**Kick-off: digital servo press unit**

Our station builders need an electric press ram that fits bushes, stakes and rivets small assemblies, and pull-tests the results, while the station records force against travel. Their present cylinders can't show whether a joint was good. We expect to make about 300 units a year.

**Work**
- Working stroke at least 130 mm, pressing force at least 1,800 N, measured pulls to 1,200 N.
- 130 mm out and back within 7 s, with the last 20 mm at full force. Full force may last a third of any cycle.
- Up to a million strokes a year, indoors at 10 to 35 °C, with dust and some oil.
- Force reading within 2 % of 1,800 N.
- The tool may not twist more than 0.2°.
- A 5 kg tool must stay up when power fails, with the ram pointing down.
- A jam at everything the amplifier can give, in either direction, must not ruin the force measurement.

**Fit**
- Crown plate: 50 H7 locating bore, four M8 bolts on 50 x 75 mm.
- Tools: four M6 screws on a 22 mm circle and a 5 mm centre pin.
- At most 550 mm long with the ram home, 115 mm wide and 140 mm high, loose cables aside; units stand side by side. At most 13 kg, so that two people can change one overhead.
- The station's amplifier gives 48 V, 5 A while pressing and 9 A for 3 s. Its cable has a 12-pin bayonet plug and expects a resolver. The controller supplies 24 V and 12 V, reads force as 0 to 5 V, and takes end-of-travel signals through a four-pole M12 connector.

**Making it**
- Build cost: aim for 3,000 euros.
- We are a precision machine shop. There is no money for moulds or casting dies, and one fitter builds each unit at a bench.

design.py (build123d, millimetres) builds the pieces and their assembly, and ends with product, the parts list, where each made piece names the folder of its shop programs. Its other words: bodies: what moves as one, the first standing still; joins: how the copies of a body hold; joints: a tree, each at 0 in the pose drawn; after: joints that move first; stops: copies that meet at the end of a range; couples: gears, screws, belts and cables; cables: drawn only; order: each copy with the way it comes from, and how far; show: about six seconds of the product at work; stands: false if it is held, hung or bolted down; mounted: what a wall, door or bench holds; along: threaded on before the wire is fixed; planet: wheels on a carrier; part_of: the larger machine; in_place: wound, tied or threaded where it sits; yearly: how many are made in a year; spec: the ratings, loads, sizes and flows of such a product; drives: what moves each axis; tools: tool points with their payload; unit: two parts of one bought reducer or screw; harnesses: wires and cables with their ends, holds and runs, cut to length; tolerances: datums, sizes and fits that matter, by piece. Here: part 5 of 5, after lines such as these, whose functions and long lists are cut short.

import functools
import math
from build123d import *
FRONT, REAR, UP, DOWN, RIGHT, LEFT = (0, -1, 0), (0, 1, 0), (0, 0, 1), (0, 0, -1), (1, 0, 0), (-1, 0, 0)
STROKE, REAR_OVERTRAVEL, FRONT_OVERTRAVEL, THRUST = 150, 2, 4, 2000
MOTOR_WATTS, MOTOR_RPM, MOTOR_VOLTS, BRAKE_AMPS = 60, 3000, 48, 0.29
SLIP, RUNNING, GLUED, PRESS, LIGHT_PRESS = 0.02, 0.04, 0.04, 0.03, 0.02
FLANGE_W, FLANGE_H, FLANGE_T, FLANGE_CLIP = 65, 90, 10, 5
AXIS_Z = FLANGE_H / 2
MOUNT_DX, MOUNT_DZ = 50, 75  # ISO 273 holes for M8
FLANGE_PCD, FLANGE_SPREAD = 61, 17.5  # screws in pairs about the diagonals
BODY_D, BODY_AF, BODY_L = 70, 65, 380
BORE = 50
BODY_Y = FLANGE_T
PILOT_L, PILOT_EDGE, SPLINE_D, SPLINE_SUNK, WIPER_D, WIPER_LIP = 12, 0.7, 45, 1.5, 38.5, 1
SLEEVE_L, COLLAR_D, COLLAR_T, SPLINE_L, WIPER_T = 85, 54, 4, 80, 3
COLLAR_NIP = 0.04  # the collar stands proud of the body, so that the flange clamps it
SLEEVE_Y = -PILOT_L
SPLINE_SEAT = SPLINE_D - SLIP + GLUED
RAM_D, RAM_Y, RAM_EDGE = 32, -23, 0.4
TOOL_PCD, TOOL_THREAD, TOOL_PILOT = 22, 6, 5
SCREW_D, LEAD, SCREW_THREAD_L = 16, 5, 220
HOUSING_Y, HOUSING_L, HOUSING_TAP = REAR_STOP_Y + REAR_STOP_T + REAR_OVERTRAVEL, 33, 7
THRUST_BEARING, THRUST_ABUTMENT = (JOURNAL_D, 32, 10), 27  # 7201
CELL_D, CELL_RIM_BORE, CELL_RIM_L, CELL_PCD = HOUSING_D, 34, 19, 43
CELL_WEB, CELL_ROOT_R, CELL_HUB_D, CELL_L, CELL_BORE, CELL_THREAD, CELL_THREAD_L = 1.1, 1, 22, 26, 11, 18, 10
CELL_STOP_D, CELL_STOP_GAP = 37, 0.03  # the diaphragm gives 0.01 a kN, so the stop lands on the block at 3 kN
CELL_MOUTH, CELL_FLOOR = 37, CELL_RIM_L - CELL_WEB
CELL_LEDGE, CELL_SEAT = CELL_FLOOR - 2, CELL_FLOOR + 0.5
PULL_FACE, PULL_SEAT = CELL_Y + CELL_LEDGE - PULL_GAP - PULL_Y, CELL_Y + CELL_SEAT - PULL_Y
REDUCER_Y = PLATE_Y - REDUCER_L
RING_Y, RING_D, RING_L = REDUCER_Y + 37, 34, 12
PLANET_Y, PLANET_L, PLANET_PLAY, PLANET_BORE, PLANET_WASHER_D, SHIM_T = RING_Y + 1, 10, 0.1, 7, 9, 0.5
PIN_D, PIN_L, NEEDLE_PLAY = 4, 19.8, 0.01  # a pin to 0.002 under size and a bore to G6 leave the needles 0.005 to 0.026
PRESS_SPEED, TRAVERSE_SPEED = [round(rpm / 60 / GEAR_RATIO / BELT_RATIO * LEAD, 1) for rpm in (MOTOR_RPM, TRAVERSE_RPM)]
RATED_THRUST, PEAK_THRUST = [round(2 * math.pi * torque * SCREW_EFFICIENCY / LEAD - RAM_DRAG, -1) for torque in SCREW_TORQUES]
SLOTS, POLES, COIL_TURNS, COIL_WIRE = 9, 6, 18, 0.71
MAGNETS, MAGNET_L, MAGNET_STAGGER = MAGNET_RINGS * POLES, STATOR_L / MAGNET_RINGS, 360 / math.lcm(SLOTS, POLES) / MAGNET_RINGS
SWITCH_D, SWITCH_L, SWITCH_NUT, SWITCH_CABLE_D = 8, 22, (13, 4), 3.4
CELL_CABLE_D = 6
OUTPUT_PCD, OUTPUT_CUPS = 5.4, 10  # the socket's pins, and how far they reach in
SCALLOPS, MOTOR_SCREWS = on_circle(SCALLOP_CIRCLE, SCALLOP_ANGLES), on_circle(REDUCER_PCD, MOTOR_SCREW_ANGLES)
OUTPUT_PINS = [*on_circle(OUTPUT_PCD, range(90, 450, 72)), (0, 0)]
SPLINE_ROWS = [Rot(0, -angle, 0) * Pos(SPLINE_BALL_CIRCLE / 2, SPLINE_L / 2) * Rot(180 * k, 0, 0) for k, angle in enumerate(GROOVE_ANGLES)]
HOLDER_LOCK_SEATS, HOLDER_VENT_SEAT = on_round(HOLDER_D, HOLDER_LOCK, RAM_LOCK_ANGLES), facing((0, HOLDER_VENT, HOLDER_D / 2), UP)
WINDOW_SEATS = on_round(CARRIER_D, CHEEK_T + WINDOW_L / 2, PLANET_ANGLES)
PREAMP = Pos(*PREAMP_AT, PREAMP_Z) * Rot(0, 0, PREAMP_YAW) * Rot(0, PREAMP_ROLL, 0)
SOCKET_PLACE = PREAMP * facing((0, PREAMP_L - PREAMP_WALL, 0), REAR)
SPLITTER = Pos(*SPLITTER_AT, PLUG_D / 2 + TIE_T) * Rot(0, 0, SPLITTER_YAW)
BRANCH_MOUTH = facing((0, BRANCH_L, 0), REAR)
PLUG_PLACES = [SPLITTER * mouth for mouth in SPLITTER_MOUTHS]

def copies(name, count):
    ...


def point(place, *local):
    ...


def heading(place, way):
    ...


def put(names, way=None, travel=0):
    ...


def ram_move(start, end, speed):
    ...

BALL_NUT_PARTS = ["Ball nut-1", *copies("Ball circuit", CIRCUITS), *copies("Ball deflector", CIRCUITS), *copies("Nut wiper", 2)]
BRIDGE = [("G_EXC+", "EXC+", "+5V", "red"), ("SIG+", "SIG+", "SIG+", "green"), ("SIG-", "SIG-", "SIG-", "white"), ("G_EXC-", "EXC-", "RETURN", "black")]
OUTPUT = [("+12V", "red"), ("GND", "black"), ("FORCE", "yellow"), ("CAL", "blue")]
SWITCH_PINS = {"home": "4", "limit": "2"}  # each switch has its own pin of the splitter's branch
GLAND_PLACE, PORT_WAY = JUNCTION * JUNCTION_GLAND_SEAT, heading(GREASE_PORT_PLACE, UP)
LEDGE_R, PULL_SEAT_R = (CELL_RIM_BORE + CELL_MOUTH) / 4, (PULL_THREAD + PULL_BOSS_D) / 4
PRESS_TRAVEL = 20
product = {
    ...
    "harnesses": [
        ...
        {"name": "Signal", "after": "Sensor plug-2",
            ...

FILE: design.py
         "cables": [{"kind": "4x0.14 screened cable", "d": CELL_CABLE_D, "from": "cell jacket", "to": "preamp jacket",
                     "cores": [[net, str(k), str(k), colour, 0.015] for k, (_, net, _, colour) in enumerate(BRIDGE, 1)]},
                    *[{"kind": "3x0.14 grey cable", "d": SWITCH_CABLE_D, "from": name, "to": f"{name} plug",
                       "cores": [["+24V", "1", "1", "brown", 0.02], ["0V", "3", "3", "blue", 0.02], [name.upper(), "2", pin, "black", 0.01]]}
                      for name, pin in SWITCH_PINS.items()]],
         "wires": [*[[net, f"cell.{k}", f"cell jacket.{k}", f"0.14 mm2 {colour}", 0.015] for k, (_, net, _, colour) in enumerate(BRIDGE, 1)],
                   *[[f"{net}>{there}", f"preamp jacket.{k}", f"preamp.{k}", f"0.14 mm2 {colour}", 0.015] for k, (_, net, there, colour) in enumerate(BRIDGE, 1)],
                   ["SCREEN>GND", "preamp jacket.5", "preamp.5", "0.14 mm2 grey", 0]]},
        {"name": "Output", "after": "Socket nut-1",
         "ends": {"board": {"board": "Preamp board-1", "ref": "J2"},
                  "socket": {"on": "Output socket-1", "by": "solder", "at": point(SOCKET_PLACE, 0, 0, -OUTPUT_CUPS), "out": heading(PREAMP, FRONT),
                             "pins": {str(k): point(SOCKET_PLACE, *pin, -OUTPUT_CUPS) for k, pin in enumerate(OUTPUT_PINS[: len(OUTPUT)], 1)}}},
         "runs": [["board", 50, point(PREAMP, -7, 40, 9), point(PREAMP, -9, 31, 9), point(PREAMP, -3, 29, 1), "socket"]],
         "wires": [[net, f"board.{k}", f"socket.{k}", f"AWG28 {colour}", 0.03] for k, (net, colour) in enumerate(OUTPUT, 1)]},
    ],
    "order": [
        {"group": "thrust bearings", "steps": [
            put("Bearing housing-1"),
            *[put([f"Thrust bearing {part}-{k}" for part in ("outer", "inner", "balls", "seals")], FRONT, 35) for k in (2, 1)],
            put("Housing nut-1", FRONT, 15),
            put("Housing set screw-1", UP, 10)]},
        {"group": "load cell", "steps": [
            put("Load cell-1"),
            put("Pull stop, thread lock-1", FRONT, 30),
            put("Strain gauge-1", REAR, 30),
            {"put": ["Gauge potting-1"], "in_place": "poured"}]},
        {"group": "thrust block", "steps": [put("Thrust block-1"), put("Needle bearing-1", REAR, 20), put("Shaft seal-1", REAR, 10)]},
        {"group": "screw and ram", "steps": [
            put(["Ball screw-1", *BALL_NUT_PARTS]),
            put("Nut holder-1", FRONT, 220),
            put(copies("Nut screw, thread lock", 6), REAR, 30),
            put("Rear stop-1", REAR, 160),
            put("Tip bush-1", FRONT, 15),
            put("Tip clip-1", LEFT, 20),
            put("Ram-1", FRONT, 175),
            *[put(screw, heading(seat, UP), 15) for screw, seat in zip(copies("Cone screw, thread lock", 3), HOLDER_LOCK_SEATS)],
            put("Screw collar-1", REAR, 150),
            put("@thrust bearings", REAR, 155),
            put("Screw collar-2", REAR, 120),
            put("Lock nut-1", REAR, 115),
            put("@load cell", REAR, 115),
            put(copies("Cell screw", 6), REAR, 25),
            put("@thrust block", REAR, 90),
            put("Cell set screw-1", UP, 20),
            put("Drive case-1", REAR, 70),
            put(copies("Block screw", 4), REAR, 60)]},
        {"group": "guide", "steps": [
            put("Guide sleeve-1"),
            put(["Ball spline nut-1", *copies("Spline balls", len(SPLINE_ROWS)), *copies("Wiper", 2)], FRONT, 90),
            put("Spline key-1", DOWN, 10),
            put("Front stop-1", REAR, 10)]},
        *[{"group": f"planet {k}", "steps": [put(f"Planet gear-{k}"), put(f"Planet needle bearing-{k}", FRONT, 12)]} for k in (1, 2, 3)],
        {"group": "carrier", "steps": [
            put("Carrier-1"),
            *[put(names, heading(seat, UP), 15) for k, seat in enumerate(WINDOW_SEATS, 1) for names in (copies("Planet washer", 6)[k - 1::3], f"@planet {k}")],
            put(copies("Planet pin", 3), FRONT, 25)]},
        {"group": "gear seal", "steps": [put("Seal holder-1"), put("Gear seal-1", REAR, 20), put("O-ring-1", REAR, 15)]},
        {"group": "motor cap", "steps": [put("Motor cap-1"), put("Outlet grommet-1", FRONT, 10), {"put": ["Cable clamp-1"], "path": [[0, 5, 0], [0, 0, 8], [0, 35, 0]]}]},
        {"group": "stator", "steps": [put("Stator core-1"), {"put": ["Stator winding-1"], "in_place": "wound"}]},
        {"group": "rotor", "steps": [
            put("Motor shaft-1"),
            *[put(copies("Rotor magnet", MAGNETS)[k:k + POLES], FRONT, 60) for k in range(0, MAGNETS, POLES)],
            put(["Shield bearing outer-1", "Shield bearing inner-1"], FRONT, 25)]},
        {"group": "end shield", "steps": [put("End shield-1"), put("Shield wave washer-1", REAR, 20)]},
        {"group": "motor", "steps": [
            put("Motor case-1"),
            put("@stator", FRONT, 30),
            put("@rotor", FRONT, 70),
            put(["Motor bearing outer-1", "Motor bearing inner-1"], REAR, 35),
            put("Motor circlip-1", REAR, 30),
            put("@end shield", FRONT, 35),
            put(copies("Shield screw", 3), REAR, 80),
            put(["Resolver stator-1", "Resolver rotor-1"], FRONT, 20),
            put("Resolver clamp-1", FRONT, 10),
            put(copies("Clamp screw, thread lock", 2), FRONT, 10),
            put("Earth tag-1", FRONT, 10),
            put("Earth screw-1", FRONT, 12),
            put("@motor cap", FRONT, 25),
            put(copies("Motor cap screw", 2), FRONT, 30),
            put("Receptacle gasket-1", FRONT, 10),
            put(["Receptacle shell-1", "Receptacle insert-1", "Receptacle pins-1"], FRONT, 15),
            put(copies("Receptacle screw, thread lock", 4), FRONT, 20),
            put("Sun gear-1", REAR, 25),
            put("Sun set screw, thread lock-1", UP, 25)]},
        {"group": "reducer", "steps": [
            put("Reducer housing-1"),
            put("Nose shim-1", FRONT, 110),
            put("Wave washer-1", FRONT, 110),
            put(["Carrier bearing outer-2", "Carrier bearing inner-2"], FRONT, 110),
            put("Bearing spacer-1", FRONT, 100),
            put(["Carrier bearing outer-1", "Carrier bearing inner-1"], FRONT, 75),
            put("Bearing circlip-1", FRONT, 65),
            put("Ring gear-1", FRONT, 55),
            put("Ring set screw, thread lock-1", DOWN, 10),
            put("@carrier", FRONT, 130),
            put("@gear seal", FRONT, 45),
            put("Motor plate-1", REAR, 40),
            put(copies("Reducer screw, thread lock", 2), FRONT, 100),
            put("Pulley key-2", UP, 25),
            put("Motor pulley-1", REAR, 30)]},
        {"group": "preamp base", "steps": [
            put("Preamp base-1"),
            put("Preamp board-1", heading(PREAMP, LEFT), 10),
            put(copies("Board screw", 2), heading(PREAMP, LEFT), 10)]},
        put("Body-1"),
        put("@screw and ram", REAR, 420),
        put(copies("Case screw", 4), REAR, 65),
        put("@guide", FRONT, 110),
        put("Dog washer-1", RIGHT, 10),
        put("Dog screw, thread lock-1", RIGHT, 15),
        put("Flange-1", FRONT, 40),
        put(copies("Flange screw", 8), FRONT, 45),
        put("Grease nipple-1", UP, 20),
        put("Breather-1", DOWN, 10),
        put("Sealing ring-1", PORT_WAY, 10),
        put("Grease port plug-1", PORT_WAY, 10),
        put("Pulley circlip-1", REAR, 55),
        {"put": ["Pulley key-1"], "path": [[0, 0, 6], [0, 50, 0]]},
        put("Screw pulley-1", REAR, 55),
        {"put": ["Pulley set screw, thread lock-1"], "path": [[0, 0, 10], [0, 35, 0]]},
        put("@reducer", FRONT, 45),
        put(copies("Plate washer", 4), FRONT, 20),
        put(copies("Plate screw", 4), FRONT, 25),
        put("Belt-1", REAR, 55),  # slid onto both pulleys at once, then tensioned by the plate
        put("End washer-1", REAR, 20),
        put("End screw, thread lock-1", REAR, 30),
        put("Inspection plug-1", LEFT, 15),
        put("Probe port screw-1", LEFT, 15),
        put("@motor", FRONT, 55),
        *[{"put": [screw], "path": [[0, -20, 0], [2 * x, 0, 0]]} for screw, (x, _) in zip(copies("Motor screw, thread lock", 2), MOTOR_SCREWS)],
        put(copies("Lid dowel", 2), REAR, 25),
        put("Case lid-1", REAR, 20),
        put(copies("Lid screw", 4), REAR, 25),
        put("Grommet-1", FRONT, 20),
        put(["Cord grip-1", "Cord grip screw-1"], REAR, 20),
        put("Brake key-1", UP, 10),
        put(["Brake body-1", "Brake rotor-1"], REAR, 15),
        put(copies("Brake screw", 3), REAR, 35),
        put("Brake cover-1", REAR, 35),
        put(copies("Cover screw", 2), REAR, 40),
        put("Junction box-1", RIGHT, 10),
        put("Junction screw-1", RIGHT, 30),
        put(copies("Standoff", 2), RIGHT, 40),
        put("Body grommet-1", RIGHT, 42),
        put("Gland-1", FRONT, 12),
        put("Compensation board-1", RIGHT, 22),
        put(copies("Standoff screw", 2), RIGHT, 26),
        put(copies("Proximity switch", 2), PORT_WAY, 12),
        put(copies("Switch nut", 2), PORT_WAY, 15),
        put(copies("Cable clip", 2), RIGHT, 15),
        put(copies("Clip screw", 2), RIGHT, 15),
        put("Preamp cover-1", UP, 30),
        put("Cable fitting-1", heading(PREAMP, FRONT), 15),
        {"put": ["Fitting nut-1"], "path": [heading(PREAMP, (0, 10, 0)), heading(PREAMP, (30, 0, 0))]},
        {"put": ["Output socket-1"], "path": [heading(PREAMP, (0, -14, 0)), heading(PREAMP, (30, 0, 0))]},
        put("Socket nut-1", heading(PREAMP, REAR), 12),
        put(["Splitter-1", *copies("Splitter nut", 2), "Branch nut-1"], UP, 30),
        *[put([f"Sensor plug-{k}", f"Sensor plug nut-{k}"], heading(place, UP), 15) for k, place in enumerate(PLUG_PLACES, 1)],
        {"put": ["Plug tie-1", "Splitter tie-1", "Loop tie-1", *copies("Bundle tie", 2)], "in_place": "tied"},
        put("@preamp base", heading(PREAMP, RIGHT), 15),
        put(["Preamp screw-1", "Preamp screw-2"], heading(PREAMP, FRONT), 25),
        put(["Preamp screw-3", "Preamp screw-4"], heading(PREAMP, REAR), 15),
        put("Junction lid-1", RIGHT, 10),
        put(copies("Junction lid screw", 2), RIGHT, 20),
    ],
    "show": [
        ram_move(0, STROKE - PRESS_TRAVEL, TRAVERSE_SPEED),
        ram_move(STROKE - PRESS_TRAVEL, STROKE, PRESS_SPEED),
        ram_move(STROKE, 0, TRAVERSE_SPEED),
    ],
    "tolerances": {
        "Reducer housing": {"features": [{"at": [RING_D / 2, RING_Y + RING_L / 2 - REDUCER_Y, 0], "size": "H7"}]},
        "Bearing housing": {"features": [{"at": [THRUST_BEARING[1] / 2, HOUSING_L / 2, 0], "size": "H7"}]},
        "Load cell": {"datums": [[CELL_HUB_D / 2 - 1, CELL_L, 0]],
                      "features": [*[{"at": [(CELL_RIM_BORE + CELL_HUB_D) / 4, y, 0], "place": 0.02} for y in (CELL_FLOOR, CELL_RIM_L)],
                                   {"at": [(CELL_RIM_BORE + CELL_STOP_D) / 4, CELL_L - CELL_STOP_GAP, 0], "place": 0.005},
                                   *[{"at": [r, y, 0], "place": 0.005} for r, y in ((LEDGE_R, CELL_LEDGE), (PULL_SEAT_R, CELL_SEAT))]]},
        "Pull stop, thread lock": {"datums": [[PULL_SEAT_R, PULL_SEAT, 0]], "features": [{"at": [LEDGE_R, PULL_FACE, 0], "place": 0.005}]},
        "Planet gear": {"features": [{"at": [(PLANET_BORE + NEEDLE_PLAY) / 2, PLANET_L / 2, 0], "size": [-0.005, 0.01]}]},
        "Guide sleeve": {"datums": [[(BORE + COLLAR_D) / 4, BODY_Y - SLEEVE_Y, 0]],
                         "features": [{"at": [(BORE + COLLAR_D) / 4, BODY_Y - SLEEVE_Y + COLLAR_T, 0], "place": 0.02},
                                      *[{"at": [(SLIP - BORE) / 2, y, 0], "size": [-0.005, 0.011]} for y in (PILOT_L, SLEEVE_L / 2)],  # 50 g6
                                      {"at": [-SPLINE_SEAT / 2, SLEEVE_L / 2, 0], "size": [0, 0.016]}]},
        "Flange": {"features": [{"at": [BORE / 2, FLANGE_T / 2, 0], "size": "H7"}]},
        "Body": {"datums": [[0, 0, FLANGE_PCD / 2]],
                 "features": [{"at": [(BORE + COLLAR_D) / 4 + 0.5, COLLAR_T - COLLAR_NIP, 0], "place": 0.02}, {"at": [-BORE / 2, BODY_L / 2, 0], "size": "H7"}]},
    },
    "stands": False,
    "mounted": ["Flange-1"],
    "part_of": "press station, with its frame, guard and controller",
    "spec": {
        "grams": 11500,
        "size": [500, None, 126],  # the width depends on how the cables lie
        "volts": MOTOR_VOLTS,
        "watts": MOTOR_WATTS,
        "work": [{"drive": "ram", "by": "motor", "out": "ram", "travel": STROKE, "newtons": THRUST, "rated": RATED_THRUST}],
        "loads": [{"on": "Ram-1", "newtons": THRUST, "way": REAR, "at": [0, RAM_Y, AXIS_Z]}],
        "mates": [["Ram-1", "M6"], ["Ram-1", f"PCD {TOOL_PCD}"], ["Nut holder-1", "nut housing 16"], ["Carrier-1", "keyed shaft 10"],
                  ["Carrier-1", "shaft seat 6000"], ["Reducer housing-1", "housing seat 6000"], ["Bearing housing-1", "housing seat 7201"],
                  ["Ball nut-1", f"ball nut {SCREW_D}"], ["Flange-1", f"holes {MOUNT_DX} x {MOUNT_DZ}"],
                  ["Branch nut-1", "M12 male", point(SPLITTER * BRANCH_MOUTH, 0, 0, 0), heading(SPLITTER, REAR)]],
    },
}
